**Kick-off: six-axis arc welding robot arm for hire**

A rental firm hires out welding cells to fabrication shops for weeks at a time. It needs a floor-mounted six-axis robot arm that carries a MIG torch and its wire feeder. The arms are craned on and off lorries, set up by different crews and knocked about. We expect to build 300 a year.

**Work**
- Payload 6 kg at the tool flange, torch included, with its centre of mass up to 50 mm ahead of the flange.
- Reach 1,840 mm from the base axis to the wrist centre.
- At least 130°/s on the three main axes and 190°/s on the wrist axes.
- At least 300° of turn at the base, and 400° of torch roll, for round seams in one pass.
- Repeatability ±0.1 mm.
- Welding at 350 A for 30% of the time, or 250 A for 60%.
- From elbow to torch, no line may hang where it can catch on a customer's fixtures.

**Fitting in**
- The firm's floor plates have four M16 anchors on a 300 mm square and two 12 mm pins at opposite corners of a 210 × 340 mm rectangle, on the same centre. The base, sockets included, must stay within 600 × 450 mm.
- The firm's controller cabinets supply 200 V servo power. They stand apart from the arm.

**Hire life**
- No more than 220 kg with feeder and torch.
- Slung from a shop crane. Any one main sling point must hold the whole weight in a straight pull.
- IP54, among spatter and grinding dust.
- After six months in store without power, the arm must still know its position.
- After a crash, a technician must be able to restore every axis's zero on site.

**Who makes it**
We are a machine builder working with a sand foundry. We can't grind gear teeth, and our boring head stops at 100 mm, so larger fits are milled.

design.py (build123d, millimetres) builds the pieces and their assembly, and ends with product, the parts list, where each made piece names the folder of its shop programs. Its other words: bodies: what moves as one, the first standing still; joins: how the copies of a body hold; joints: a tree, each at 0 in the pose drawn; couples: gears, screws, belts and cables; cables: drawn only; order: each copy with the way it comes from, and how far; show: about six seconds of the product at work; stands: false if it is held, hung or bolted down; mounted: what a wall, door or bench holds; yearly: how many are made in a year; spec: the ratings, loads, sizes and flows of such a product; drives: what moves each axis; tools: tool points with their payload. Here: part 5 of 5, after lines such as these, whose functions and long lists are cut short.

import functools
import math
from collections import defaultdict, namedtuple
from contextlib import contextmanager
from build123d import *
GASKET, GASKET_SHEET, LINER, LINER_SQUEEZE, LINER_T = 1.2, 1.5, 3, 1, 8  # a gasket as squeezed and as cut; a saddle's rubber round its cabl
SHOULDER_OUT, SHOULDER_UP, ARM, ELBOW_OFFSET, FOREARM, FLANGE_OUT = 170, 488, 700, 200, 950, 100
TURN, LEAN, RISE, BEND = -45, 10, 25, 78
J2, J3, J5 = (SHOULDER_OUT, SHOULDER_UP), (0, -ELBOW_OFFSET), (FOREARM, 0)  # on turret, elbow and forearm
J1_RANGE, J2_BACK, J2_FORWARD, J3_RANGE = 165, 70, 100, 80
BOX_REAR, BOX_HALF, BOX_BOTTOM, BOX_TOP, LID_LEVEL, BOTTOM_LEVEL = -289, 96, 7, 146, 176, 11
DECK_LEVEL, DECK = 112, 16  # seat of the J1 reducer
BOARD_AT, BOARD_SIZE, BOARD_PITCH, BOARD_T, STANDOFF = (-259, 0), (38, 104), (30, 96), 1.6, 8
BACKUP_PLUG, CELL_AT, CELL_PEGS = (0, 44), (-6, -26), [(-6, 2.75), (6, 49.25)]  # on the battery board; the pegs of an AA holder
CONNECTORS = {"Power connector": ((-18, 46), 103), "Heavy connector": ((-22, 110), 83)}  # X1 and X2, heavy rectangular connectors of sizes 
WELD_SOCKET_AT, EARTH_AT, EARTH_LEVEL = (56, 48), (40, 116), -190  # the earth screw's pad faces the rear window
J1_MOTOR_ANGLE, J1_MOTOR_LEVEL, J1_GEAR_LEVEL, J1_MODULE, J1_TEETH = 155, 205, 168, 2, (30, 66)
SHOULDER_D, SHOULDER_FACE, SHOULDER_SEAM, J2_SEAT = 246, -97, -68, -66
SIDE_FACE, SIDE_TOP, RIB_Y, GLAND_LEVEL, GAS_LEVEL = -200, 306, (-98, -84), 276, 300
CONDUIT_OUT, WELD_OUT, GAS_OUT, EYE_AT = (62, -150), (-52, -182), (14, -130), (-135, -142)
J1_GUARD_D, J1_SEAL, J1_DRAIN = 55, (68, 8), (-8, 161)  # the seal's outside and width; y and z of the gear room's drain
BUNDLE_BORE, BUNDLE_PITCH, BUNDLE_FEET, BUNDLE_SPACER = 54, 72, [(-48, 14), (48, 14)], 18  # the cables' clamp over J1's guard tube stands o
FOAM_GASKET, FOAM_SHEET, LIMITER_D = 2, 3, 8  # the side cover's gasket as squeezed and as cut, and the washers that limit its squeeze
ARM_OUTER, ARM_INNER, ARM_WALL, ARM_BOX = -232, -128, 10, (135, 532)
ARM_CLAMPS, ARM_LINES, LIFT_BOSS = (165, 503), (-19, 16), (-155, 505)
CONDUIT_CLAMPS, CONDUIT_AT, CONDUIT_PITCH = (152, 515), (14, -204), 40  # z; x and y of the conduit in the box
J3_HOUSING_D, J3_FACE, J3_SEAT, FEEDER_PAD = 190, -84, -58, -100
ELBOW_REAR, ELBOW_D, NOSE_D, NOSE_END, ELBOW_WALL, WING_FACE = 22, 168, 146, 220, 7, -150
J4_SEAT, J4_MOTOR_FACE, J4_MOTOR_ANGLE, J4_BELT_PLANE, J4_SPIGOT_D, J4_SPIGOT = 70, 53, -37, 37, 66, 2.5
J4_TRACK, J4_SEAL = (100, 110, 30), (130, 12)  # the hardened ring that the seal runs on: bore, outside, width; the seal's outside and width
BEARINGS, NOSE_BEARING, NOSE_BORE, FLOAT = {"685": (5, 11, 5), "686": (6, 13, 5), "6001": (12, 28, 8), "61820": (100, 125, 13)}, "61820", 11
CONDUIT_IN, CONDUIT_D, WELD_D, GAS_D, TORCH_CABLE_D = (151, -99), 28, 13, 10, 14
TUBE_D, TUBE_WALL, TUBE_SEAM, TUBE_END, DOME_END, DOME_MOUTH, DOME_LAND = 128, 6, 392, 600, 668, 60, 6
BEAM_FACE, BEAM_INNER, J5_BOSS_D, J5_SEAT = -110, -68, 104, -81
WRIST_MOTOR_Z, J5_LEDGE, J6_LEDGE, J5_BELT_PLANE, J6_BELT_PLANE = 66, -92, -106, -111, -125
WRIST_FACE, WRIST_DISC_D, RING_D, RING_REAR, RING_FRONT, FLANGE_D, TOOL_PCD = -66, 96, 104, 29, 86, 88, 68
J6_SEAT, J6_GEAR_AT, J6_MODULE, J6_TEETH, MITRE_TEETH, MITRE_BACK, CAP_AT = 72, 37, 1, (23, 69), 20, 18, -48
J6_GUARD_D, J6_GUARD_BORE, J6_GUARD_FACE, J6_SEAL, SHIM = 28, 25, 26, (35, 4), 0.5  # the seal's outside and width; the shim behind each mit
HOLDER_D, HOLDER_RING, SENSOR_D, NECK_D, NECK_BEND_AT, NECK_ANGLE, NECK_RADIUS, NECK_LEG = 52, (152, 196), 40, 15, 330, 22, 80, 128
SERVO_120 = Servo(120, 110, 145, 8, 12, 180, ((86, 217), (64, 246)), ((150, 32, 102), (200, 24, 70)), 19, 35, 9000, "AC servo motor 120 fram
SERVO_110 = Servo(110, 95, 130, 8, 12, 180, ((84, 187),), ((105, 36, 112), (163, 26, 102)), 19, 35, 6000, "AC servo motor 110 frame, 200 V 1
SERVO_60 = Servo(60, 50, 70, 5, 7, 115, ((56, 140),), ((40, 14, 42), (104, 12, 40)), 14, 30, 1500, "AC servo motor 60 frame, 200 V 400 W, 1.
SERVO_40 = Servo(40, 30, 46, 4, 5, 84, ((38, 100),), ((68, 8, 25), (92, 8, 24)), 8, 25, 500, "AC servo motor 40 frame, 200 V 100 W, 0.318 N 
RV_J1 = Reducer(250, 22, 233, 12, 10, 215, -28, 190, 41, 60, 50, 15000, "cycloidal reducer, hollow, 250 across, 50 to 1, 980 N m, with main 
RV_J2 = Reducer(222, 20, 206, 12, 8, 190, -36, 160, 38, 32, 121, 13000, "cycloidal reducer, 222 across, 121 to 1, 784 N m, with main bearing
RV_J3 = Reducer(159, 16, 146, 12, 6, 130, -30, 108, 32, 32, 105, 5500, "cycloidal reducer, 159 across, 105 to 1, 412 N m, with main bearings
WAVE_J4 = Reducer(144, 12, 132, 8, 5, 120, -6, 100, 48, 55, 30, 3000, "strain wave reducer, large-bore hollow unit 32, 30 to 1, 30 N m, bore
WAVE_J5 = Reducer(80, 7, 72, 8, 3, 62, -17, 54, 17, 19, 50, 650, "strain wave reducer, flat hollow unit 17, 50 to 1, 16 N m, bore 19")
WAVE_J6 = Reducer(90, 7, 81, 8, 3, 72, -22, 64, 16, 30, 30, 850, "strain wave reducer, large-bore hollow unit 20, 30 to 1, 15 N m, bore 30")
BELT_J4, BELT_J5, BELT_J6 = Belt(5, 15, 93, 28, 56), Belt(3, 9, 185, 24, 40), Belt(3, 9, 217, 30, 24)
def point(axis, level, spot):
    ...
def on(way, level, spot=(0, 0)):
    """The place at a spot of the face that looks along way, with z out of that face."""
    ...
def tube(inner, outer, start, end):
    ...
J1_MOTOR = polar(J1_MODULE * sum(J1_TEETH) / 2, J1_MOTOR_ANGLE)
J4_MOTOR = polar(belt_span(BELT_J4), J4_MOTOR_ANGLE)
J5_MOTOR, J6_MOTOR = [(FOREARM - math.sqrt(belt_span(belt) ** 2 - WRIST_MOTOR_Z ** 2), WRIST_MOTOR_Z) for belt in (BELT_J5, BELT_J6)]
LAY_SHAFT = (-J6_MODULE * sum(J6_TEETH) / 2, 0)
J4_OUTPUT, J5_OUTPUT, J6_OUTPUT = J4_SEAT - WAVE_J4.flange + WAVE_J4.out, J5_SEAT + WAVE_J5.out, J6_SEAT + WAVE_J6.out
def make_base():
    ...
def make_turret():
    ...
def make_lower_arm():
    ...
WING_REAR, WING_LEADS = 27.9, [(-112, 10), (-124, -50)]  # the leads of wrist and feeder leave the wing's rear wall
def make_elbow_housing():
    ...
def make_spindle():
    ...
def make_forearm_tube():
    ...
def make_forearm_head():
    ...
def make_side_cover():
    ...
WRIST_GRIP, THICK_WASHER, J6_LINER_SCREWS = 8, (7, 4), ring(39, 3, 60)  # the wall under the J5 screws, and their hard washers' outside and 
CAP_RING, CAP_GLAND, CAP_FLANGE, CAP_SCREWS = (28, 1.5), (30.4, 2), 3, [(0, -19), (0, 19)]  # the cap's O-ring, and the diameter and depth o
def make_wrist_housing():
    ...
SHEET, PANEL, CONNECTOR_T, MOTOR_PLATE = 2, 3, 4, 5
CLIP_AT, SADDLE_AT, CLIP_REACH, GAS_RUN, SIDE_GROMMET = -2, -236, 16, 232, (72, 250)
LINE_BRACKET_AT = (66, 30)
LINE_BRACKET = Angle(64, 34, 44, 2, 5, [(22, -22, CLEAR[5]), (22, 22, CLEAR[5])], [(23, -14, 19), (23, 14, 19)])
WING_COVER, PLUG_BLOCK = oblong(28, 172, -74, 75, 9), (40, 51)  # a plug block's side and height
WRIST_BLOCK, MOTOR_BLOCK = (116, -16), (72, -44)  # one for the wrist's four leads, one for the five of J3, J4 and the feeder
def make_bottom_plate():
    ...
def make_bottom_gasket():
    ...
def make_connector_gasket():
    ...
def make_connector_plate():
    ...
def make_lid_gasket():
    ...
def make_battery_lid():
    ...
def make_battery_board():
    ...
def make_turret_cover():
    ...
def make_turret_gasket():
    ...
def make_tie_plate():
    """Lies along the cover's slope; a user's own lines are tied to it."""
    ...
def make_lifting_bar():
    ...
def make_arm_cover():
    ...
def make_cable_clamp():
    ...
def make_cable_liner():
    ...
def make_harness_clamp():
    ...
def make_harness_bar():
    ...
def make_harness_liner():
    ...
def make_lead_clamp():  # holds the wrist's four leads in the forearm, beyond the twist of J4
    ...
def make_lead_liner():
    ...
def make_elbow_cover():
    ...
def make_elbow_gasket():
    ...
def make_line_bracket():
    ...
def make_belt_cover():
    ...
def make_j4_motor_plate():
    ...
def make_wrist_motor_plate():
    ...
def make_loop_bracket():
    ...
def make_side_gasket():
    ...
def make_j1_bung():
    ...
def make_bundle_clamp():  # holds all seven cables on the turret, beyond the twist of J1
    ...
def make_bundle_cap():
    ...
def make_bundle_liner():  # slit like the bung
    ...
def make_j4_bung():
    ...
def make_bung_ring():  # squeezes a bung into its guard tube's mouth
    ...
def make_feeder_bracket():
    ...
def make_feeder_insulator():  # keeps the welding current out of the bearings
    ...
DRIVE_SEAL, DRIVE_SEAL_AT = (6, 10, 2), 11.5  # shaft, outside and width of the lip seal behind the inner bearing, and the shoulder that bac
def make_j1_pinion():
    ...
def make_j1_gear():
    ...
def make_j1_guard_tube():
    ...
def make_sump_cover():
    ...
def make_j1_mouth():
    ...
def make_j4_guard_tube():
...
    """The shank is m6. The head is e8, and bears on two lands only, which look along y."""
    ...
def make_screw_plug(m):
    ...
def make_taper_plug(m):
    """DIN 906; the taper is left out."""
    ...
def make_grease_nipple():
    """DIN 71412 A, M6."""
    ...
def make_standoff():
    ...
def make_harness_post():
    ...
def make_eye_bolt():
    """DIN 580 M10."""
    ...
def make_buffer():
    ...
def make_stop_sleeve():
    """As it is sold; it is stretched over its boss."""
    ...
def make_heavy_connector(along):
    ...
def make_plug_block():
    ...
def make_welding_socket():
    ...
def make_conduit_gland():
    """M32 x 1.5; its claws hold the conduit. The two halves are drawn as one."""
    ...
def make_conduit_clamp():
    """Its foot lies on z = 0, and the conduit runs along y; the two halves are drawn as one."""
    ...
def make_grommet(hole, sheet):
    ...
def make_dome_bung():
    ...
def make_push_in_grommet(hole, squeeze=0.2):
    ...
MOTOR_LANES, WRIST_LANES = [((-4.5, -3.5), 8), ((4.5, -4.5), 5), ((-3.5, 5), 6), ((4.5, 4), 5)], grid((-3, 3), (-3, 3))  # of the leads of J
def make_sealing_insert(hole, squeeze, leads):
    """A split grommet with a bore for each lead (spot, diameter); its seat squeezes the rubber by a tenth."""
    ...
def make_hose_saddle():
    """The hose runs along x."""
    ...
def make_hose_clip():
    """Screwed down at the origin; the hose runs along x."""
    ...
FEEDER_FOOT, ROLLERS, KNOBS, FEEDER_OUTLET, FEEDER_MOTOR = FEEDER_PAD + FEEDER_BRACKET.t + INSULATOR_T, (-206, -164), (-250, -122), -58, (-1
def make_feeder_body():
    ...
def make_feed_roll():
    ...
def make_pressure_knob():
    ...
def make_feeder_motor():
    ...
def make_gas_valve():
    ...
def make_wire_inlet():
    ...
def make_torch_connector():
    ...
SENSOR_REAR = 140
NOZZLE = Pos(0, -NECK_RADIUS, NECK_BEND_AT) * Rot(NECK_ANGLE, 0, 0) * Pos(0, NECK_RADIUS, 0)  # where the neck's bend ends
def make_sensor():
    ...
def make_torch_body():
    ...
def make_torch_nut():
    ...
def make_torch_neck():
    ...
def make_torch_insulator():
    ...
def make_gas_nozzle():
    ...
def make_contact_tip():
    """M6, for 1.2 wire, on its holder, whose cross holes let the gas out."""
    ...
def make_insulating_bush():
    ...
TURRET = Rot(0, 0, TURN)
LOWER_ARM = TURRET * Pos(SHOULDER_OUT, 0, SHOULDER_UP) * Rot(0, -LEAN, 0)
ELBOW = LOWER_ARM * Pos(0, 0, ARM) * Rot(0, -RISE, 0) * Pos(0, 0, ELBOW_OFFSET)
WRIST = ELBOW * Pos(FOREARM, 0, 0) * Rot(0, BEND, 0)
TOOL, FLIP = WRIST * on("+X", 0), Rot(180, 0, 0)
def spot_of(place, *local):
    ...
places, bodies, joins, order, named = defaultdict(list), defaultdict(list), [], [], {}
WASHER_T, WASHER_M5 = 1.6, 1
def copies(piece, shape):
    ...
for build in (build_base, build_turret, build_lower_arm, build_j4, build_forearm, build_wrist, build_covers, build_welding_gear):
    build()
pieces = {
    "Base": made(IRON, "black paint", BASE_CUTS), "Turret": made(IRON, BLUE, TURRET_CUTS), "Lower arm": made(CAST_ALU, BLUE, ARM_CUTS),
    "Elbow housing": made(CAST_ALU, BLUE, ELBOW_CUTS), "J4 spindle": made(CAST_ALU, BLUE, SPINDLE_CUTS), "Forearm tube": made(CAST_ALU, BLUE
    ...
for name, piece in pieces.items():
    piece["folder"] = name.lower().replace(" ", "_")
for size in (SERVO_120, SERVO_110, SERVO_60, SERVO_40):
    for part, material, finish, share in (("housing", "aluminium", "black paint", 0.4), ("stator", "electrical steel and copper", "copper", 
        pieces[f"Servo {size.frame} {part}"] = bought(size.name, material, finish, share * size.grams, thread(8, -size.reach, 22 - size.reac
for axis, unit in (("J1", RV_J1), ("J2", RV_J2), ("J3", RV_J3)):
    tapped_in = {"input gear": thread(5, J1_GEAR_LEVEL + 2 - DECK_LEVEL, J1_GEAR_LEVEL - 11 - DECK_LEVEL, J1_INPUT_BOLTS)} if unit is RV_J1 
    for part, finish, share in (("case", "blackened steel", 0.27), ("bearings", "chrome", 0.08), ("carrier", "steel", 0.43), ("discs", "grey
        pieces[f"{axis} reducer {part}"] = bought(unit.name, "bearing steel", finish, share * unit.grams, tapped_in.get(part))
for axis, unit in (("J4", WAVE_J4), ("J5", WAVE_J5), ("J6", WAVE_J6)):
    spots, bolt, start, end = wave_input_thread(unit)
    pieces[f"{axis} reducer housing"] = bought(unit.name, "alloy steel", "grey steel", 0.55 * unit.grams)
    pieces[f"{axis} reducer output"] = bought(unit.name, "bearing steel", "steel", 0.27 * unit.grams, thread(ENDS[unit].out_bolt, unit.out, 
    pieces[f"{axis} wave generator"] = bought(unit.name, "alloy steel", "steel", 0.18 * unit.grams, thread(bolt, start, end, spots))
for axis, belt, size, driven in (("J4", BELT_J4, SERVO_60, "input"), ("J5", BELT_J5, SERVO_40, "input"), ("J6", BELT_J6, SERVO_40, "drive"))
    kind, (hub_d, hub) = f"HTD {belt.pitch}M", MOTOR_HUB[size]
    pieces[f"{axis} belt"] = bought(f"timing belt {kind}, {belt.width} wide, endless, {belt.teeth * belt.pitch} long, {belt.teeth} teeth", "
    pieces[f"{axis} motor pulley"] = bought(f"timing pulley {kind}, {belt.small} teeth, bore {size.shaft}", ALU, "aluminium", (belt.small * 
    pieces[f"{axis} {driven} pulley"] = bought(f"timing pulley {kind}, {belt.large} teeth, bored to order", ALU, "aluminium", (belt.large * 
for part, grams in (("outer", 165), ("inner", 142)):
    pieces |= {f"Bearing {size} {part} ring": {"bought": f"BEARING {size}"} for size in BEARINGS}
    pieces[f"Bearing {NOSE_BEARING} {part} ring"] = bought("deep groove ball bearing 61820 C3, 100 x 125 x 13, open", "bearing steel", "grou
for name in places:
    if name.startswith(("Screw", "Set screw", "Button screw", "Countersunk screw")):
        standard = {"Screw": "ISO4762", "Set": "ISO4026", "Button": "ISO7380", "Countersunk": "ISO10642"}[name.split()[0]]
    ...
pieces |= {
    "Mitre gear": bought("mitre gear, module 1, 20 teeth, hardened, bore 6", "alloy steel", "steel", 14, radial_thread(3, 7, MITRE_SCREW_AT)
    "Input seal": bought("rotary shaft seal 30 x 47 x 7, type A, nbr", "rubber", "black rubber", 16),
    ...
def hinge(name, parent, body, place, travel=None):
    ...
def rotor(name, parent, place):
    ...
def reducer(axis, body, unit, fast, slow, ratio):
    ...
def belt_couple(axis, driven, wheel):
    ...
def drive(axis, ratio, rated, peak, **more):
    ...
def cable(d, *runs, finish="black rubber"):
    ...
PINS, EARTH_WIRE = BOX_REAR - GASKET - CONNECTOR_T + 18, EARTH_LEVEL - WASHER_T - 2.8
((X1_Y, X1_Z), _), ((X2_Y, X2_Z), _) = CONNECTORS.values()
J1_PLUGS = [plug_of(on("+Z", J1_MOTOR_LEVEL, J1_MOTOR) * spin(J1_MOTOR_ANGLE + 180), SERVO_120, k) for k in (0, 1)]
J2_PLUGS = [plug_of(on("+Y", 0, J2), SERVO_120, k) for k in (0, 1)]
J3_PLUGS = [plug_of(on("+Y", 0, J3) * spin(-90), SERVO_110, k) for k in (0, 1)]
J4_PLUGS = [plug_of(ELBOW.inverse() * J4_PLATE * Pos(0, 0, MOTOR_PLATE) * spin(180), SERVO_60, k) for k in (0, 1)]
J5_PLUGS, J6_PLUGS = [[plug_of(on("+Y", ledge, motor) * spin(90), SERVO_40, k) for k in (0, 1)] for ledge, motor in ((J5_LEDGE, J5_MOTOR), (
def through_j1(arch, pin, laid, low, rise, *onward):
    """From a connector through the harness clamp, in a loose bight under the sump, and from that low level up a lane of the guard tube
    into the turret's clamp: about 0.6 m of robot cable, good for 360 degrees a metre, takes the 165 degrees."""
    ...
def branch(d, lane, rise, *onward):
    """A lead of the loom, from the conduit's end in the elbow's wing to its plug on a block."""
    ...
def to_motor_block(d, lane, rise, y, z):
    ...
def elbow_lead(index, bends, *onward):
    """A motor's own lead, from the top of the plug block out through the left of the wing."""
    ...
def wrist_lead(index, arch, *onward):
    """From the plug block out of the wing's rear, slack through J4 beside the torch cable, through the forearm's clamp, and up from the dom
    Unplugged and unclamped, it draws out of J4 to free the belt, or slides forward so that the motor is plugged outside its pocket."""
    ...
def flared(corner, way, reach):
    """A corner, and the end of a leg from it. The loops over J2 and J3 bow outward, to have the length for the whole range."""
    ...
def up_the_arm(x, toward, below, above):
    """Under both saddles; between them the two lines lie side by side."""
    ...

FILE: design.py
def past_the_elbow(hole, front, way, *onward):
    """Up the front of the elbow cover, and back through a grommet of the line bracket."""
    y, z = WING_FACE - GASKET - PANEL - hole[0], LINE_BRACKET_AT[1] + hole[1]
    return "elbow", *flared((front, y, -62), way, 18)[::-1], (front, y, z), (20, y, z), *onward


CLIP_Y = SIDE_FACE - FOAM_GASKET - PANEL - GAS_D / 2 - 2.2
# Supply: the controller's cabinet holds the drivers and the emergency stop, whose contactors cut the servo bus and drop all six brakes.
# It also holds the breaker of the bus and the fuses of the 24 V rails; each driver trips on its motor's current and on the temperature that the encoder reports.
# Rails, all from the cabinet but the last: servo bus 3 x 200 V from 280 V DC at X1 (lower connector), on contacts of 830 V: 40 A for J1 to J3, 10 A for J4 to J6; brakes 24 V 4 A, in a module of their own at X1;
# encoders 5 V 1 A, sensor 24 V 0.1 A and feeder 24 V 5 A, on 40 of the 42 contacts of X2 (upper connector); welding 32 V, 350 A at 30% duty or 250 A at 60%, from the socket by 35 mm2;
# encoder back-up 3.6 V 0.2 mA, from the battery board to X2, where it joins all six encoder leads.
# Earth: from X1 by 4 mm2 to a screw of its own in the base, and by the fourth core of each motor's lead to its housing. The feeder and the torch are insulated from the links.
# J1, J2: drivers 1 and 2 (11 A, 33 A peak) and brake outputs 1 and 2 by a 12 mm cable each from X1 (4 x 2.5 + 2 x 0.75 mm2); encoder inputs 1 and 2 by a 6 mm cable each from X2.
# Power harness, from X1, four leads in a 16 mm braided sleeve. J3: driver 3 (7 A, 21 A peak) and brake 3 by 8 mm (4 x 1.5 + 2 x 0.5 mm2); J4: driver 4 (2.8 A, 8.4 A peak) and brake 4 by 6 mm (6 x 0.5 mm2);
# J5, J6: drivers 5 and 6 (1.1 A, 3.3 A peak) and brakes 5 and 6 by 5 mm each (6 x 0.3 mm2).
# Signal harness, from X2, five leads in a 16 mm braided sleeve: encoder inputs 3 to 6 by 5 mm each; feeder motor and gas valve, from the welding set's outputs, the feeder's encoder, to its speed input,
# and collision sensor, to the controller's stop input, by 6 mm (2 x 0.75 + 8 x 0.14 mm2). The sensor's pair goes on inside the torch cable.
# Both sleeves end at the turret's gland. The nine leads, 20 across, go on in the conduit, whose bore is 23, and end in keyed plugs, 15 across, on the elbow cover's two blocks.
# The loom is made up on the connector plate and its clamp. It is drawn in by the rear window, one plug after the other, up J1 and through both glands' holes;
# the two-part conduit, the split glands and the slit rubbers then close round it.
cables = [
    through_j1(4, (X1_Y + 34, X1_Z), [(-77, 133, 47), (26, 153, 40), (21, 70, 24)], 28, 281, [(5, 106, 279), (J1_PLUGS[0].X, J1_PLUGS[0].Y, 299), J1_PLUGS[0] - (0, 0, 16)]),
    through_j1(5, (X2_Y + 28, X2_Z), [(-93, 135, 88), (5, 156, 66), (-50, 47, 48)], 36, 257, [(-6, 59, 306), (-6, 100, J1_PLUGS[1].Z), J1_PLUGS[1] + (11, 0, 0)]),
    through_j1(3, (X1_Y + 16, X1_Z), [(-70, 92, 40), (73, 114, 61), (107, 33, 28)], 25, 300, [(40, J2_PLUGS[0].Y, J2_PLUGS[0].Z), J2_PLUGS[0] - (16, 0, 0)]),
    through_j1(2, (X2_Y + 14, X2_Z), [(-30, -85, 60), (110, -20, 58), (55, 75, 46)], 46, 320, [(30, J2_PLUGS[1].Y, J2_PLUGS[1].Z), J2_PLUGS[1] - (12, 0, 0)]),
    cable(3, ("base", (BOARD_AT[0], -BACKUP_PLUG[1], LID_LEVEL + GASKET - STANDOFF - BOARD_T), (BOARD_AT[0], -BACKUP_PLUG[1], 128), (-200, -20, 126), (-200, -74, 122), (-240, -52, X2_Z), (PINS, -52, X2_Z))),  # battery lead, with a loop that lets the lid come off
    cable(4, ("base", (PINS, X1_Y - 38, X1_Z), (-206, X1_Y - 38, X1_Z), (-164, -83, 51), (-265, -66, 128), (EARTH_WIRE, -20, EARTH_AT[1]), (EARTH_WIRE, EARTH_AT[0] - 20, EARTH_AT[1])), finish="yellow plastic"),  # earth, long enough for the plate to come out
    through_j1(0, (X1_Y - 20, X1_Z), [(-74, -142, 45), (60, -152, 26), (39, -65, 17)], 43, 329, [(-46, -111, 273), (-38, -187, 202), (*CONDUIT_OUT, 257), (*CONDUIT_OUT, 300)]),  # power harness
    through_j1(1, (X2_Y - 2, X2_Z), [(-50, -119, 36), (138, -95, 52), (102, -3, 19)], 21, 299, [(0, -96, 281), (-81, -136, 195), (44, -199, 212), (*CONDUIT_OUT, 263), (*CONDUIT_OUT, 300)]),  # signal harness
    cable(CONDUIT_D, ("turret", (*CONDUIT_OUT, GLAND_LEVEL + 4), *flared((*CONDUIT_OUT, 340), (5, -3, 5), 40)),
          ("lower arm", *flared((*CONDUIT_AT, ARM_BOX[0] - 20), (1, -2, -5), 35)[::-1], *flared((*CONDUIT_AT, ARM_BOX[1] + 36), (8, -7, 5), 58)),
          ("elbow", *flared(point("Y", WING_FACE - 66, CONDUIT_IN), (5, -9, -9), 44)[::-1], point("Y", WING_FACE, CONDUIT_IN))),
    to_motor_block(8, (-3, -7), -107, -110, -13),  # J3's power and brake
    to_motor_block(5, (-8, -2), -116, -141, -13),  # J3's encoder
    to_motor_block(6, (4, -6), -87, -112, 3),  # J4's power and brake
    to_motor_block(5, (-7, 4), -120, -136, 3),  # J4's encoder
    to_motor_block(6, (-2, 0), -113, -126, -13),  # feeder and sensor
    branch(12, (4, 5), -111, (WRIST_BLOCK[0] + 24, -109, WRIST_BLOCK[1] - PLUG_BLOCK[0] / 2)),  # the wrist's four leads
    elbow_lead(0, (-80, -55), (J3_PLUGS[0].X, 62, J3_PLUGS[0].Z), J3_PLUGS[0] - (0, 18, 0)),
    elbow_lead(1, (-88, -65), (71, 64, -130), (84, 128, -166), (116, J3_PLUGS[1].Y, -172), J3_PLUGS[1] + (14, 0, 2)),
    elbow_lead(2, (-76, -54), J4_PLUGS[0] + (50, -32, -62), J4_PLUGS[0] + (7, 0, 0)),
    elbow_lead(3, (-85, -59), J4_PLUGS[1] + (0, -28, -8), J4_PLUGS[1] + (0, -5, -3)),
    wrist_lead(2, 0, (615, -28, 24), (J6_PLUGS[0].X - 2, J6_PLUGS[0].Y, 22), J6_PLUGS[0] - (2, 0, 4)),
    wrist_lead(3, 1, (J6_PLUGS[1].X - 2, J6_PLUGS[1].Y, 28), J6_PLUGS[1] - (2, 0, 4)),
    wrist_lead(1, 2, (640, 4, 34), (640, 4, 76), (701, 4, 76), J5_PLUGS[0] + (-4, 2, 3)),
    wrist_lead(0, 3, (640, 10, 22), (640, 10, 62), J5_PLUGS[1] + (-3, 3, -2)),
    cable(6, ("elbow", (MOTOR_BLOCK[0] - PLUG_BLOCK[0] / 2, *WING_LEADS[1]), (-20, *WING_LEADS[1]), (-40, 110, FEEDER_MOTOR[1]), (FEEDER_MOTOR[0] + 32, 110, FEEDER_MOTOR[1]))),
    through_j1(6, WELD_SOCKET_AT, [(-102, 130, 69), (41, 162, 54), (-22, 44, 16)], 28, 272, [(-30, -118, 273), (*WELD_OUT, 253), *flared((*WELD_OUT, 345), (8, -8, 3), 34)], up_the_arm(ARM_LINES[0], -9, (3, -6, -5), (5, -2, 7)),
               past_the_elbow(LINE_BRACKET.leg_holes[0], 130, (0, -1, -3), (-10, -165, -50), (-96, -70, -30), (-96, -12, 0))),
    cable(GAS_D, ("turret", (-265, CLIP_Y, GAS_RUN), (12, CLIP_Y, GAS_RUN), (50, -238, 246), (100, -160, 249), (92, -108, 215), (*GAS_OUT, 216), *flared((*GAS_OUT, 345), (6, -4, 6), 20)), up_the_arm(ARM_LINES[1], 4, (4, -4, -7), (1, -1, 2)),
          past_the_elbow(LINE_BRACKET.leg_holes[1], 166, (1, -2, -3), (-8, -150, -8), (-44, -70, 34), (-50, 39, 30), (-106, 39, 0))),
    # The torch cable is only guided between feeder and swivel, so that its whole length takes the twist of J4. It slides in the dome's bung, and its bows give J5 the length for a bend of four diameters at 110 degrees
    cable(TORCH_CABLE_D, ("elbow", (FEEDER_OUTLET, 0, 0), (J4_OUTPUT, 0, 0)), ("forearm", (310, 47, 0), (320, 47, -2)), ("forearm", (490, -18, -43), (500, -20, -43)), ("forearm", (DOME_END - 14, 0, 0), (DOME_END + 2, 0, 0)), ("forearm", (820, 30, 18), (828, 30, 20)),
          ("wrist", (J6_GUARD_FACE, 0, 0), (RING_FRONT, 0, 0)), ("flange", (SENSOR_REAR - 10, 0, 0), (SENSOR_REAR, 0, 0))),
]

if __name__ == "__main__":
    assembly = Compound(children=[
        *copies("Base", make_base()),  # Base
        *copies("J1 reducer case", make_rv_case(RV_J1)),  # J1 reducer case
        *copies("J1 reducer bearings", make_rv_bearings(RV_J1)),  # J1 reducer bearings
        *copies("J1 reducer carrier", make_rv_carrier(RV_J1)),  # J1 reducer carrier
        *copies("J1 reducer discs", make_rv_discs(RV_J1)),  # J1 reducer discs
        *copies("J1 reducer input gear", make_rv_input(RV_J1)),  # J1 reducer input gear
        *copies("J1 gear", make_j1_gear()),  # J1 gear
        *copies("J1 seal", make_shaft_seal(J1_GUARD_D, *J1_SEAL)),  # J1 seal
        *copies("J1 buffer", make_buffer()),  # J1 buffer
        *copies("Lid gasket", make_lid_gasket()),  # Lid gasket
        *copies("Battery lid", make_battery_lid()),  # Battery lid
        *copies("Standoff", make_standoff()),  # Standoff
        *copies("Battery board", make_battery_board()),  # Battery board
        *copies("Turret", make_turret()),  # Turret
        *copies("J1 guard tube", make_j1_guard_tube()),  # J1 guard tube
        *copies("Sump cover", make_sump_cover()),  # Sump cover
        *copies("J1 mouth", make_j1_mouth()),  # J1 mouth
        *copies("Bung ring", make_bung_ring()),  # Bung ring
        *copies("Servo 120 housing", make_servo_housing(SERVO_120)),  # Servo 120 housing
        *copies("Servo 120 stator", make_servo_stator(SERVO_120)),  # Servo 120 stator
        *copies("Servo 120 brake", make_servo_brake(SERVO_120)),  # Servo 120 brake
        *copies("Servo 120 encoder", make_servo_encoder(SERVO_120)),  # Servo 120 encoder
        *copies("Servo 120 rotor", make_servo_rotor(SERVO_120)),  # Servo 120 rotor
        *copies("J1 pinion", make_j1_pinion()),  # J1 pinion
        *copies("J2 reducer case", make_rv_case(RV_J2)),  # J2 reducer case
        *copies("J2 reducer bearings", make_rv_bearings(RV_J2)),  # J2 reducer bearings
        *copies("J2 reducer carrier", make_rv_carrier(RV_J2)),  # J2 reducer carrier
        *copies("J2 reducer discs", make_rv_discs(RV_J2)),  # J2 reducer discs
        *copies("J2 reducer input gear", make_rv_input(RV_J2)),  # J2 reducer input gear
        *copies("Input seal", make_shaft_seal(30, 47, 7)),  # Input seal
        *copies("Grease plug M10", make_screw_plug(10)),  # Grease plug M10
        *copies("Taper plug M10", make_taper_plug(10)),  # Taper plug M10
        *copies("Taper plug M8", make_taper_plug(8)),  # Taper plug M8
        *copies("Grease nipple", make_grease_nipple()),  # Grease nipple
        *copies("Stop sleeve", make_stop_sleeve()),  # Stop sleeve
        *copies("Lifting bar", make_lifting_bar()),  # Lifting bar
        *copies("Eye bolt", make_eye_bolt()),  # Eye bolt
        *copies("Conduit gland", make_conduit_gland()),  # Conduit gland
        *copies("Grommet 18", make_push_in_grommet(18)),  # Grommet 18
        *copies("Lower arm", make_lower_arm()),  # Lower arm
        *copies("Elbow housing", make_elbow_housing()),  # Elbow housing
        *copies("J3 reducer case", make_rv_case(RV_J3)),  # J3 reducer case
        *copies("J3 reducer bearings", make_rv_bearings(RV_J3)),  # J3 reducer bearings
        *copies("J3 reducer carrier", make_rv_carrier(RV_J3)),  # J3 reducer carrier
        *copies("J3 reducer discs", make_rv_discs(RV_J3)),  # J3 reducer discs
        *copies("J3 reducer input gear", make_rv_input(RV_J3)),  # J3 reducer input gear
        *copies("Servo 110 housing", make_servo_housing(SERVO_110)),  # Servo 110 housing
        *copies("Servo 110 stator", make_servo_stator(SERVO_110)),  # Servo 110 stator
        *copies("Servo 110 brake", make_servo_brake(SERVO_110)),  # Servo 110 brake
        *copies("Servo 110 encoder", make_servo_encoder(SERVO_110)),  # Servo 110 encoder
        *copies("Servo 110 rotor", make_servo_rotor(SERVO_110)),  # Servo 110 rotor
        *copies("Grommet 24", make_sealing_insert(24, 0.65, MOTOR_LANES)),  # Grommet 24
        *copies("Wrist lead grommet", make_sealing_insert(18, 0.5, [(lane, 5) for lane in WRIST_LANES])),  # Wrist lead grommet
        *copies("Feeder lead grommet", make_sealing_insert(18, 0.8, [((0, 0), 6)])),  # Feeder lead grommet
        *copies("Conduit clamp", make_conduit_clamp()),  # Conduit clamp

        *copies("Grease plug M12", make_screw_plug(12)),  # Grease plug M12
        *copies("J4 reducer housing", make_wave_housing(WAVE_J4)),  # J4 reducer housing
        *copies("J4 reducer output", make_wave_output(WAVE_J4)),  # J4 reducer output
        *copies("J4 wave generator", make_wave_input(WAVE_J4)),  # J4 wave generator
        *copies("Bearing 61820 outer ring", make_bearing_ring(NOSE_BEARING, inner=False)),  # Bearing 61820 outer ring
        *copies("Bearing 61820 inner ring", make_bearing_ring(NOSE_BEARING, inner=True)),  # Bearing 61820 inner ring
        *copies("Spindle seal", make_shaft_seal(J4_TRACK[1], *J4_SEAL)),  # Spindle seal
        *copies("J4 spindle", make_spindle()),  # J4 spindle
        *copies("Seal track", make_seal_track()),  # Seal track
        *copies("Load ring", make_load_ring()),  # Load ring
        *copies("J4 input pulley", make_input_pulley(BELT_J4, WAVE_J4)),  # J4 input pulley
        *copies("J4 motor plate", make_j4_motor_plate()),  # J4 motor plate
        *copies("Servo 60 housing", make_servo_housing(SERVO_60)),  # Servo 60 housing
        *copies("Servo 60 stator", make_servo_stator(SERVO_60)),  # Servo 60 stator
        *copies("Servo 60 brake", make_servo_brake(SERVO_60)),  # Servo 60 brake
        *copies("Servo 60 encoder", make_servo_encoder(SERVO_60)),  # Servo 60 encoder
        *copies("Servo 60 rotor", make_servo_rotor(SERVO_60)),  # Servo 60 rotor
        *copies("J4 motor pulley", make_motor_pulley(BELT_J4, SERVO_60)),  # J4 motor pulley
        *copies("J4 belt", make_belt(BELT_J4)),  # J4 belt
        *copies("Belt cover", make_belt_cover()),  # Belt cover
        *copies("J4 guard tube", make_j4_guard_tube()),  # J4 guard tube
        *copies("Forearm tube", make_forearm_tube()),  # Forearm tube
        *copies("Centring ring", make_centring_ring()),  # Centring ring
        *copies("Forearm head", make_forearm_head()),  # Forearm head
        *copies("Loop bracket", make_loop_bracket()),  # Loop bracket
        *copies("J5 reducer housing", make_wave_housing(WAVE_J5)),  # J5 reducer housing
        *copies("J5 reducer output", make_wave_output(WAVE_J5)),  # J5 reducer output
        *copies("J5 wave generator", make_wave_input(WAVE_J5)),  # J5 wave generator
        *copies("Wrist housing", make_wrist_housing()),  # Wrist housing
        *copies("Lay shaft", make_lay_shaft()),  # Lay shaft
        *copies("Bearing 6001 outer ring", make_bearing_ring("6001", inner=False)),  # Bearing 6001 outer ring
        *copies("Bearing 6001 inner ring", make_bearing_ring("6001", inner=True)),  # Bearing 6001 inner ring
        *copies("Mitre gear", make_mitre_gear()),  # Mitre gear
        *copies("Shim 6x8", tube(6.1, 8, 0, SHIM)),  # Shim 6x8
        *copies("Bearing 685 outer ring", make_bearing_ring("685", inner=False)),  # Bearing 685 outer ring
        *copies("Bearing 685 inner ring", make_bearing_ring("685", inner=True)),  # Bearing 685 inner ring
        *copies("Lay shaft cap", make_lay_shaft_cap()),  # Lay shaft cap
        *copies("Cap O-ring", make_o_ring(*CAP_RING)),  # Cap O-ring
        *copies("Drive shaft", make_drive_shaft()),  # Drive shaft
        *copies("Bearing 686 outer ring", make_bearing_ring("686", inner=False)),  # Bearing 686 outer ring
        *copies("Bearing 686 inner ring", make_bearing_ring("686", inner=True)),  # Bearing 686 inner ring
        *copies("Shaft sleeve", make_shaft_sleeve()),  # Shaft sleeve
        *copies("Drive shaft seal", make_shaft_seal(*DRIVE_SEAL)),  # Drive shaft seal
        *copies("J6 guard tube", make_j6_guard_tube()),  # J6 guard tube
        *copies("J6 liner", make_j6_liner()),  # J6 liner
        *copies("J6 reducer housing", make_wave_housing(WAVE_J6)),  # J6 reducer housing
        *copies("J6 reducer output", make_wave_output(WAVE_J6)),  # J6 reducer output
        *copies("J6 wave generator", make_wave_input(WAVE_J6)),  # J6 wave generator
        *copies("J6 gear", make_j6_gear()),  # J6 gear
        *copies("Tool flange", make_tool_flange()),  # Tool flange
        *copies("J6 seal", make_shaft_seal(J6_GUARD_D, *J6_SEAL)),  # J6 seal
        *copies("J5 input pulley", make_input_pulley(BELT_J5, WAVE_J5)),  # J5 input pulley
        *copies("Wrist motor plate", make_wrist_motor_plate()),  # Wrist motor plate
        *copies("Servo 40 housing", make_servo_housing(SERVO_40)),  # Servo 40 housing
        *copies("Servo 40 stator", make_servo_stator(SERVO_40)),  # Servo 40 stator
        *copies("Servo 40 brake", make_servo_brake(SERVO_40)),  # Servo 40 brake
        *copies("Servo 40 encoder", make_servo_encoder(SERVO_40)),  # Servo 40 encoder
        *copies("Servo 40 rotor", make_servo_rotor(SERVO_40)),  # Servo 40 rotor
        *copies("J5 motor pulley", make_motor_pulley(BELT_J5, SERVO_40)),  # J5 motor pulley
        *copies("J5 belt", make_belt(BELT_J5)),  # J5 belt
        *copies("J6 motor pulley", make_motor_pulley(BELT_J6, SERVO_40)),  # J6 motor pulley
        *copies("J6 drive pulley", make_drive_pulley()),  # J6 drive pulley
        *copies("J6 belt", make_belt(BELT_J6)),  # J6 belt
        *copies("Side gasket", make_side_gasket()),  # Side gasket
        *copies("Side cover", make_side_cover()),  # Side cover
        *copies("Connector gasket", make_connector_gasket()),  # Connector gasket
        *copies("Connector plate", make_connector_plate()),  # Connector plate
        *copies("Heavy connector", make_heavy_connector(CONNECTORS["Heavy connector"][1])),  # Heavy connector
        *copies("Power connector", make_heavy_connector(CONNECTORS["Power connector"][1])),  # Power connector
        *copies("Welding socket", make_welding_socket()),  # Welding socket
        *copies("Harness clamp", make_harness_clamp()),  # Harness clamp
        *copies("Harness liner", make_harness_liner()),  # Harness liner
        *copies("Harness bar", make_harness_bar()),  # Harness bar
        *copies("Harness post", make_harness_post()),  # Harness post
        *copies("Bundle clamp", make_bundle_clamp()),  # Bundle clamp
        *copies("Bundle cap", make_bundle_cap()),  # Bundle cap
        *copies("Bundle liner", make_bundle_liner()),  # Bundle liner
        *copies("Clamp spacer", tube(5.3, 12, 0, BUNDLE_SPACER)),  # Clamp spacer
        *copies("Lead clamp", make_lead_clamp()),  # Lead clamp
        *copies("Lead liner", make_lead_liner()),  # Lead liner
        *copies("Turret gasket", make_turret_gasket()),  # Turret gasket
        *copies("Gasket limiter", tube(5.3, LIMITER_D, 0, FOAM_GASKET)),  # Gasket limiter
        *copies("Ring terminal", make_ring_terminal()),  # Ring terminal
        *copies("Bottom plate", make_bottom_plate()),  # Bottom plate
        *copies("Bottom gasket", make_bottom_gasket()),  # Bottom gasket
        *copies("Turret cover", make_turret_cover()),  # Turret cover
        *copies("Grommet 26", make_grommet(26, PANEL)),  # Grommet 26
        *copies("Hose clip", make_hose_clip()),  # Hose clip
        *copies("Hose saddle", make_hose_saddle()),  # Hose saddle
        *copies("Tie plate", make_tie_plate()),  # Tie plate
        *copies("Arm cover", make_arm_cover()),  # Arm cover
        *copies("Cable clamp", make_cable_clamp()),  # Cable clamp
        *copies("Cable liner", make_cable_liner()),  # Cable liner
        *copies("Elbow gasket", make_elbow_gasket()),  # Elbow gasket
        *copies("Elbow cover", make_elbow_cover()),  # Elbow cover
        *copies("Plug block", make_plug_block()),  # Plug block
        *copies("Line bracket", make_line_bracket()),  # Line bracket
        *copies("Grommet 19", make_grommet(19, LINE_BRACKET.t)),  # Grommet 19
        *copies("J1 bung", make_j1_bung()),  # J1 bung
        *copies("J4 bung", make_j4_bung()),  # J4 bung
        *copies("Dome bung", make_dome_bung()),  # Dome bung
        *copies("Feeder bracket", make_feeder_bracket()),  # Feeder bracket
        *copies("Feeder insulator", make_feeder_insulator()),  # Feeder insulator
        *copies("Feeder body", make_feeder_body()),  # Feeder body
        *copies("Feeder motor", make_feeder_motor()),  # Feeder motor
        *copies("Gas valve", make_gas_valve()),  # Gas valve
        *copies("Wire inlet", make_wire_inlet()),  # Wire inlet
        *copies("Torch connector", make_torch_connector()),  # Torch connector
        *copies("Feed roll", make_feed_roll()),  # Feed roll
        *copies("Pressure knob", make_pressure_knob()),  # Pressure knob
        *copies("Insulating bush", make_insulating_bush()),  # Insulating bush
        *copies("Torch holder", make_torch_holder()),  # Torch holder
        *copies("Collision sensor", make_sensor()),  # Collision sensor
        *copies("Torch body", make_torch_body()),  # Torch body
        *copies("Torch nut", make_torch_nut()),  # Torch nut
        *copies("Torch neck", make_torch_neck()),  # Torch neck
        *copies("Torch insulator", make_torch_insulator()),  # Torch insulator
        *copies("Gas nozzle", make_gas_nozzle()),  # Gas nozzle
        *copies("Contact tip", make_contact_tip()),  # Contact tip
        *copies("Screw M10x40", make_screw(10, 40)),  # Screw M10x40
        *copies("Screw M5x25", make_screw(5, 25)),  # Screw M5x25
        *copies("Screw M5x30", make_screw(5, 30)),  # Screw M5x30
        *copies("Screw M5x40", make_screw(5, 40)),  # Screw M5x40
        *copies("Screw M3x6", make_screw(3, 6)),  # Screw M3x6
        *copies("Button screw M5x10", make_button_screw(5, 10)),  # Button screw M5x10
        *copies("Screw M10x70", make_screw(10, 70)),  # Screw M10x70
        *copies("Heavy washer M8", tube(8.4, 23, 0, 4)),  # Heavy washer M8
        *copies("Button screw M8x20", make_button_screw(8, 20)),  # Button screw M8x20
        *copies("Screw M8x25", make_screw(8, 25)),  # Screw M8x25
        *copies("Screw M8x35", make_screw(8, 35)),  # Screw M8x35
        *copies("Screw M8x70", make_screw(8, 70)),  # Screw M8x70
        *copies("Screw M6x16", make_screw(6, 16)),  # Screw M6x16
        *copies("Hard washer M10", tube(10.5, 18, 0, WASHER_T)),  # Hard washer M10
        *copies("Screw M6x30", make_screw(6, 30)),  # Screw M6x30
        *copies("Screw M8x55", make_screw(8, 55)),  # Screw M8x55
        *copies("Hard washer M8", tube(8.4, 15, 0, WASHER_T)),  # Hard washer M8
        *copies("Screw M8x30", make_screw(8, 30)),  # Screw M8x30
        *copies("Screw M5x20", make_screw(5, 20)),  # Screw M5x20
        *copies("Screw M4x16", make_screw(4, 16)),  # Screw M4x16
        *copies("Screw M5x12", make_screw(5, 12)),  # Screw M5x12
        *copies("Set screw M3x4", make_set_screw(3, 4)),  # Set screw M3x4
        *copies("Screw M4x10", make_screw(4, 10)),  # Screw M4x10
        *copies("Screw M3x8", make_screw(3, 8)),  # Screw M3x8
        *copies("Dowel 6x14", make_dowel(6, 14)),  # Dowel 6x14
        *copies("Screw M5x45", make_screw(5, 45)),  # Screw M5x45
        *copies("Screw M3x12", make_screw(3, 12)),  # Screw M3x12
        *copies("Screw M3x14", make_screw(3, 14)),  # Screw M3x14
        *copies("Screw M3x10", make_screw(3, 10)),  # Screw M3x10
        *copies("Screw M3x16", make_screw(3, 16)),  # Screw M3x16
        *copies("Screw M3x20", make_screw(3, 20)),  # Screw M3x20
        *copies("Thick washer M3", tube(3.2, THICK_WASHER[0], 0, THICK_WASHER[1])),  # Thick washer M3
        *copies("Screw M4x12", make_screw(4, 12)),  # Screw M4x12
        *copies("Washer M3", tube(3.2, 9, 0, 0.8)),  # Washer M3
        *copies("Button screw M3x8", make_button_screw(3, 8)),  # Button screw M3x8
        *copies("Button screw M5x12", make_button_screw(5, 12)),  # Button screw M5x12
        *copies("Button screw M5x16", make_button_screw(5, 16)),  # Button screw M5x16
        *copies("Screw M4x8", make_screw(4, 8)),  # Screw M4x8
        *copies("Washer M6", tube(6.4, 12, 0, WASHER_T)),  # Washer M6
        *copies("Washer M5", tube(5.3, 10, 0, WASHER_M5)),  # Washer M5
        *copies("Screw M6x10", make_screw(6, 10)),  # Screw M6x10
        *copies("Lock nut M5", make_lock_nut()),  # Lock nut M5
        *copies("Screw M6x25", make_screw(6, 25)),  # Screw M6x25
        *copies("Dowel 4x10", make_dowel(4, 10)),  # Dowel 4x10
        *copies("Diamond pin 3x8", make_diamond_pin(3, 8)),  # Diamond pin 3x8
        *copies("Diamond pin 4x10", make_diamond_pin(4, 10)),  # Diamond pin 4x10
        *copies("Dowel 10x24", make_dowel(10, 24)),  # Dowel 10x24
        *copies("Countersunk screw M3x8", make_countersunk_screw(3, 8)),  # Countersunk screw M3x8
        *copies("Countersunk screw M5x12", make_countersunk_screw(5, 12)),  # Countersunk screw M5x12
    ])

product = {
    "name": "Six-axis arc welding robot",
    "yearly": 300,
    "pieces": pieces,
    "bodies": dict(bodies),
    "joins": joins,
    "joints": [  # the ranges are the controller's; J1, J2 and J3 have buffers 3 degrees behind them
        hinge("J1", "base", "turret", on("+Z", DECK_LEVEL), [-J1_RANGE - TURN, J1_RANGE - TURN]),
        hinge("J2", "turret", "lower arm", LOWER_ARM * on("+Y", J2_SEAT), [LEAN - J2_BACK, LEAN + J2_FORWARD]),
        hinge("J3", "lower arm", "elbow", ELBOW * on("+Y", J3_SEAT, J3), [RISE - J3_RANGE, RISE + J3_RANGE]),
        hinge("J4", "elbow", "forearm", ELBOW * on("+X", J4_OUTPUT), [-150, 150]),
        hinge("J5", "forearm", "wrist", WRIST * on("+Y", J5_SEAT), [-110 - BEND, 110 - BEND]),
        hinge("J6", "wrist", "flange", WRIST * on("+X", J6_SEAT), [-360, 360]),
        rotor("J1 input", "turret", on("+Z", DECK_LEVEL)),
        rotor("J1 rotor", "turret", TURRET * on("+Z", J1_MOTOR_LEVEL, J1_MOTOR)),
        rotor("J2 rotor", "turret", TURRET * on("+Y", 0, J2)),
        rotor("J3 rotor", "elbow", ELBOW * on("+Y", 0, J3)),
        rotor("J4 input", "elbow", ELBOW * on("+X", J4_SEAT)),
        rotor("J4 rotor", "elbow", ELBOW * on("+X", J4_SEAT, J4_MOTOR)),
        rotor("J5 input", "forearm", ELBOW * on("+Y", J5_SEAT, J5)),
        rotor("J5 rotor", "forearm", ELBOW * on("+Y", J5_LEDGE, J5_MOTOR)),
        rotor("J6 input", "wrist", WRIST * on("+X", J6_SEAT)),
        rotor("J6 lay shaft", "wrist", WRIST * on("+X", 0, LAY_SHAFT)),
        rotor("J6 drive shaft", "wrist", WRIST * on("+Y", J5_SEAT)),
        rotor("J6 rotor", "forearm", ELBOW * on("+Y", J6_LEDGE, J6_MOTOR)),
    ],
    "couples": [
        reducer("J1", "input", RV_J1, "reducer input gear", "reducer carrier", 1),
        {"follows": "J1 rotor", "drive": "J1 input", "ratio": -J1_TEETH[1] / J1_TEETH[0], "between": ["J1 pinion-1", "J1 gear-1"]},
        reducer("J2", "rotor", RV_J2, "reducer input gear", "reducer carrier", 1),
        reducer("J3", "rotor", RV_J3, "reducer input gear", "reducer carrier", -1),
        reducer("J4", "input", WAVE_J4, "wave generator", "reducer output", -1),
        belt_couple("J4", "J4 input", "input"),
        reducer("J5", "input", WAVE_J5, "wave generator", "reducer output", -1),
        belt_couple("J5", "J5 input", "input"),
        reducer("J6", "input", WAVE_J6, "wave generator", "reducer output", -1),
        {"follows": "J6 lay shaft", "drive": "J6 input", "ratio": -J6_TEETH[1] / J6_TEETH[0], "between": ["Lay shaft-1", "J6 gear-1"]},
        {"follows": "J6 drive shaft", "drive": "J6 lay shaft", "ratio": 1, "between": [named["drive mitre"], named["lay mitre"]]},
        belt_couple("J6", "J6 drive shaft", "drive"),  # this belt passes J5, so the motor also turns 0.8 of J5's angle to keep J6 still
    ],
    "drives": [  # the motor's torque through the gearing, or the reducer's rating where that is less
        drive("J1", RV_J1.ratio * J1_TEETH[1] / J1_TEETH[0], 780, 2300),
        drive("J2", RV_J2.ratio, 784, 1960),
        drive("J3", RV_J3.ratio, 336, 1000),
        drive("J4", WAVE_J4.ratio * BELT_J4.large / BELT_J4.small, 30, 106),
        drive("J5", WAVE_J5.ratio * BELT_J5.large / BELT_J5.small, 16, 34),
        drive("J6", WAVE_J6.ratio * J6_TEETH[1] / J6_TEETH[0] * BELT_J6.large / BELT_J6.small, 14, 27, **{"with": "J5"}),
    ],
    "tools": [{"on": "Tool flange-1", "at": spot_of(TOOL, 0, 0, FLANGE_OUT), "payload_kg": 6}],
    "cables": cables,
    "order": order,
    "show": [
        {"move": {"J1": 45, "J2": 45, "J3": 35, "J5": -35}, "seconds": 1.5},
        {"move": {"J1": 20, "J2": 52, "J3": 38, "J4": -25, "J5": -40, "J6": -90}, "seconds": 1},
        {"move": {"J1": 70, "J4": 25, "J6": 90}, "seconds": 2, "steady": True},
        {"move": {"J1": 110, "J2": 10, "J3": 5, "J4": 90, "J5": -115, "J6": 280}, "seconds": 1.2},
        {"move": {"J1": 0, "J2": 0, "J3": 0, "J4": 0, "J5": 0, "J6": 0}, "seconds": 1.5},
    ],
    "stands": False,
    "mounted": ["Base-1"],
    "spec": {"grams": 193000, "volts": 200, "ip": 54,
             "loads": [  # the payload at 3 g; the robot is slung from all three eye bolts, each of which bears its whole weight
                 {"on": "Tool flange-1", "newtons": 180, "way": [0, 0, -1]}, *[{"on": f"Eye bolt-{k}", "newtons": 1900, "way": [0, 0, 1]} for k in (1, 2, 3)]],
             "flows": [{"of": "argon", "bar": 0.3, "in": spot_of(TOOL, 0, 0, SENSOR_REAR + 3), "out": spot_of(TOOL * NOZZLE, 4.5, 0, NECK_LEG - 4), "bore": 2}]},
}
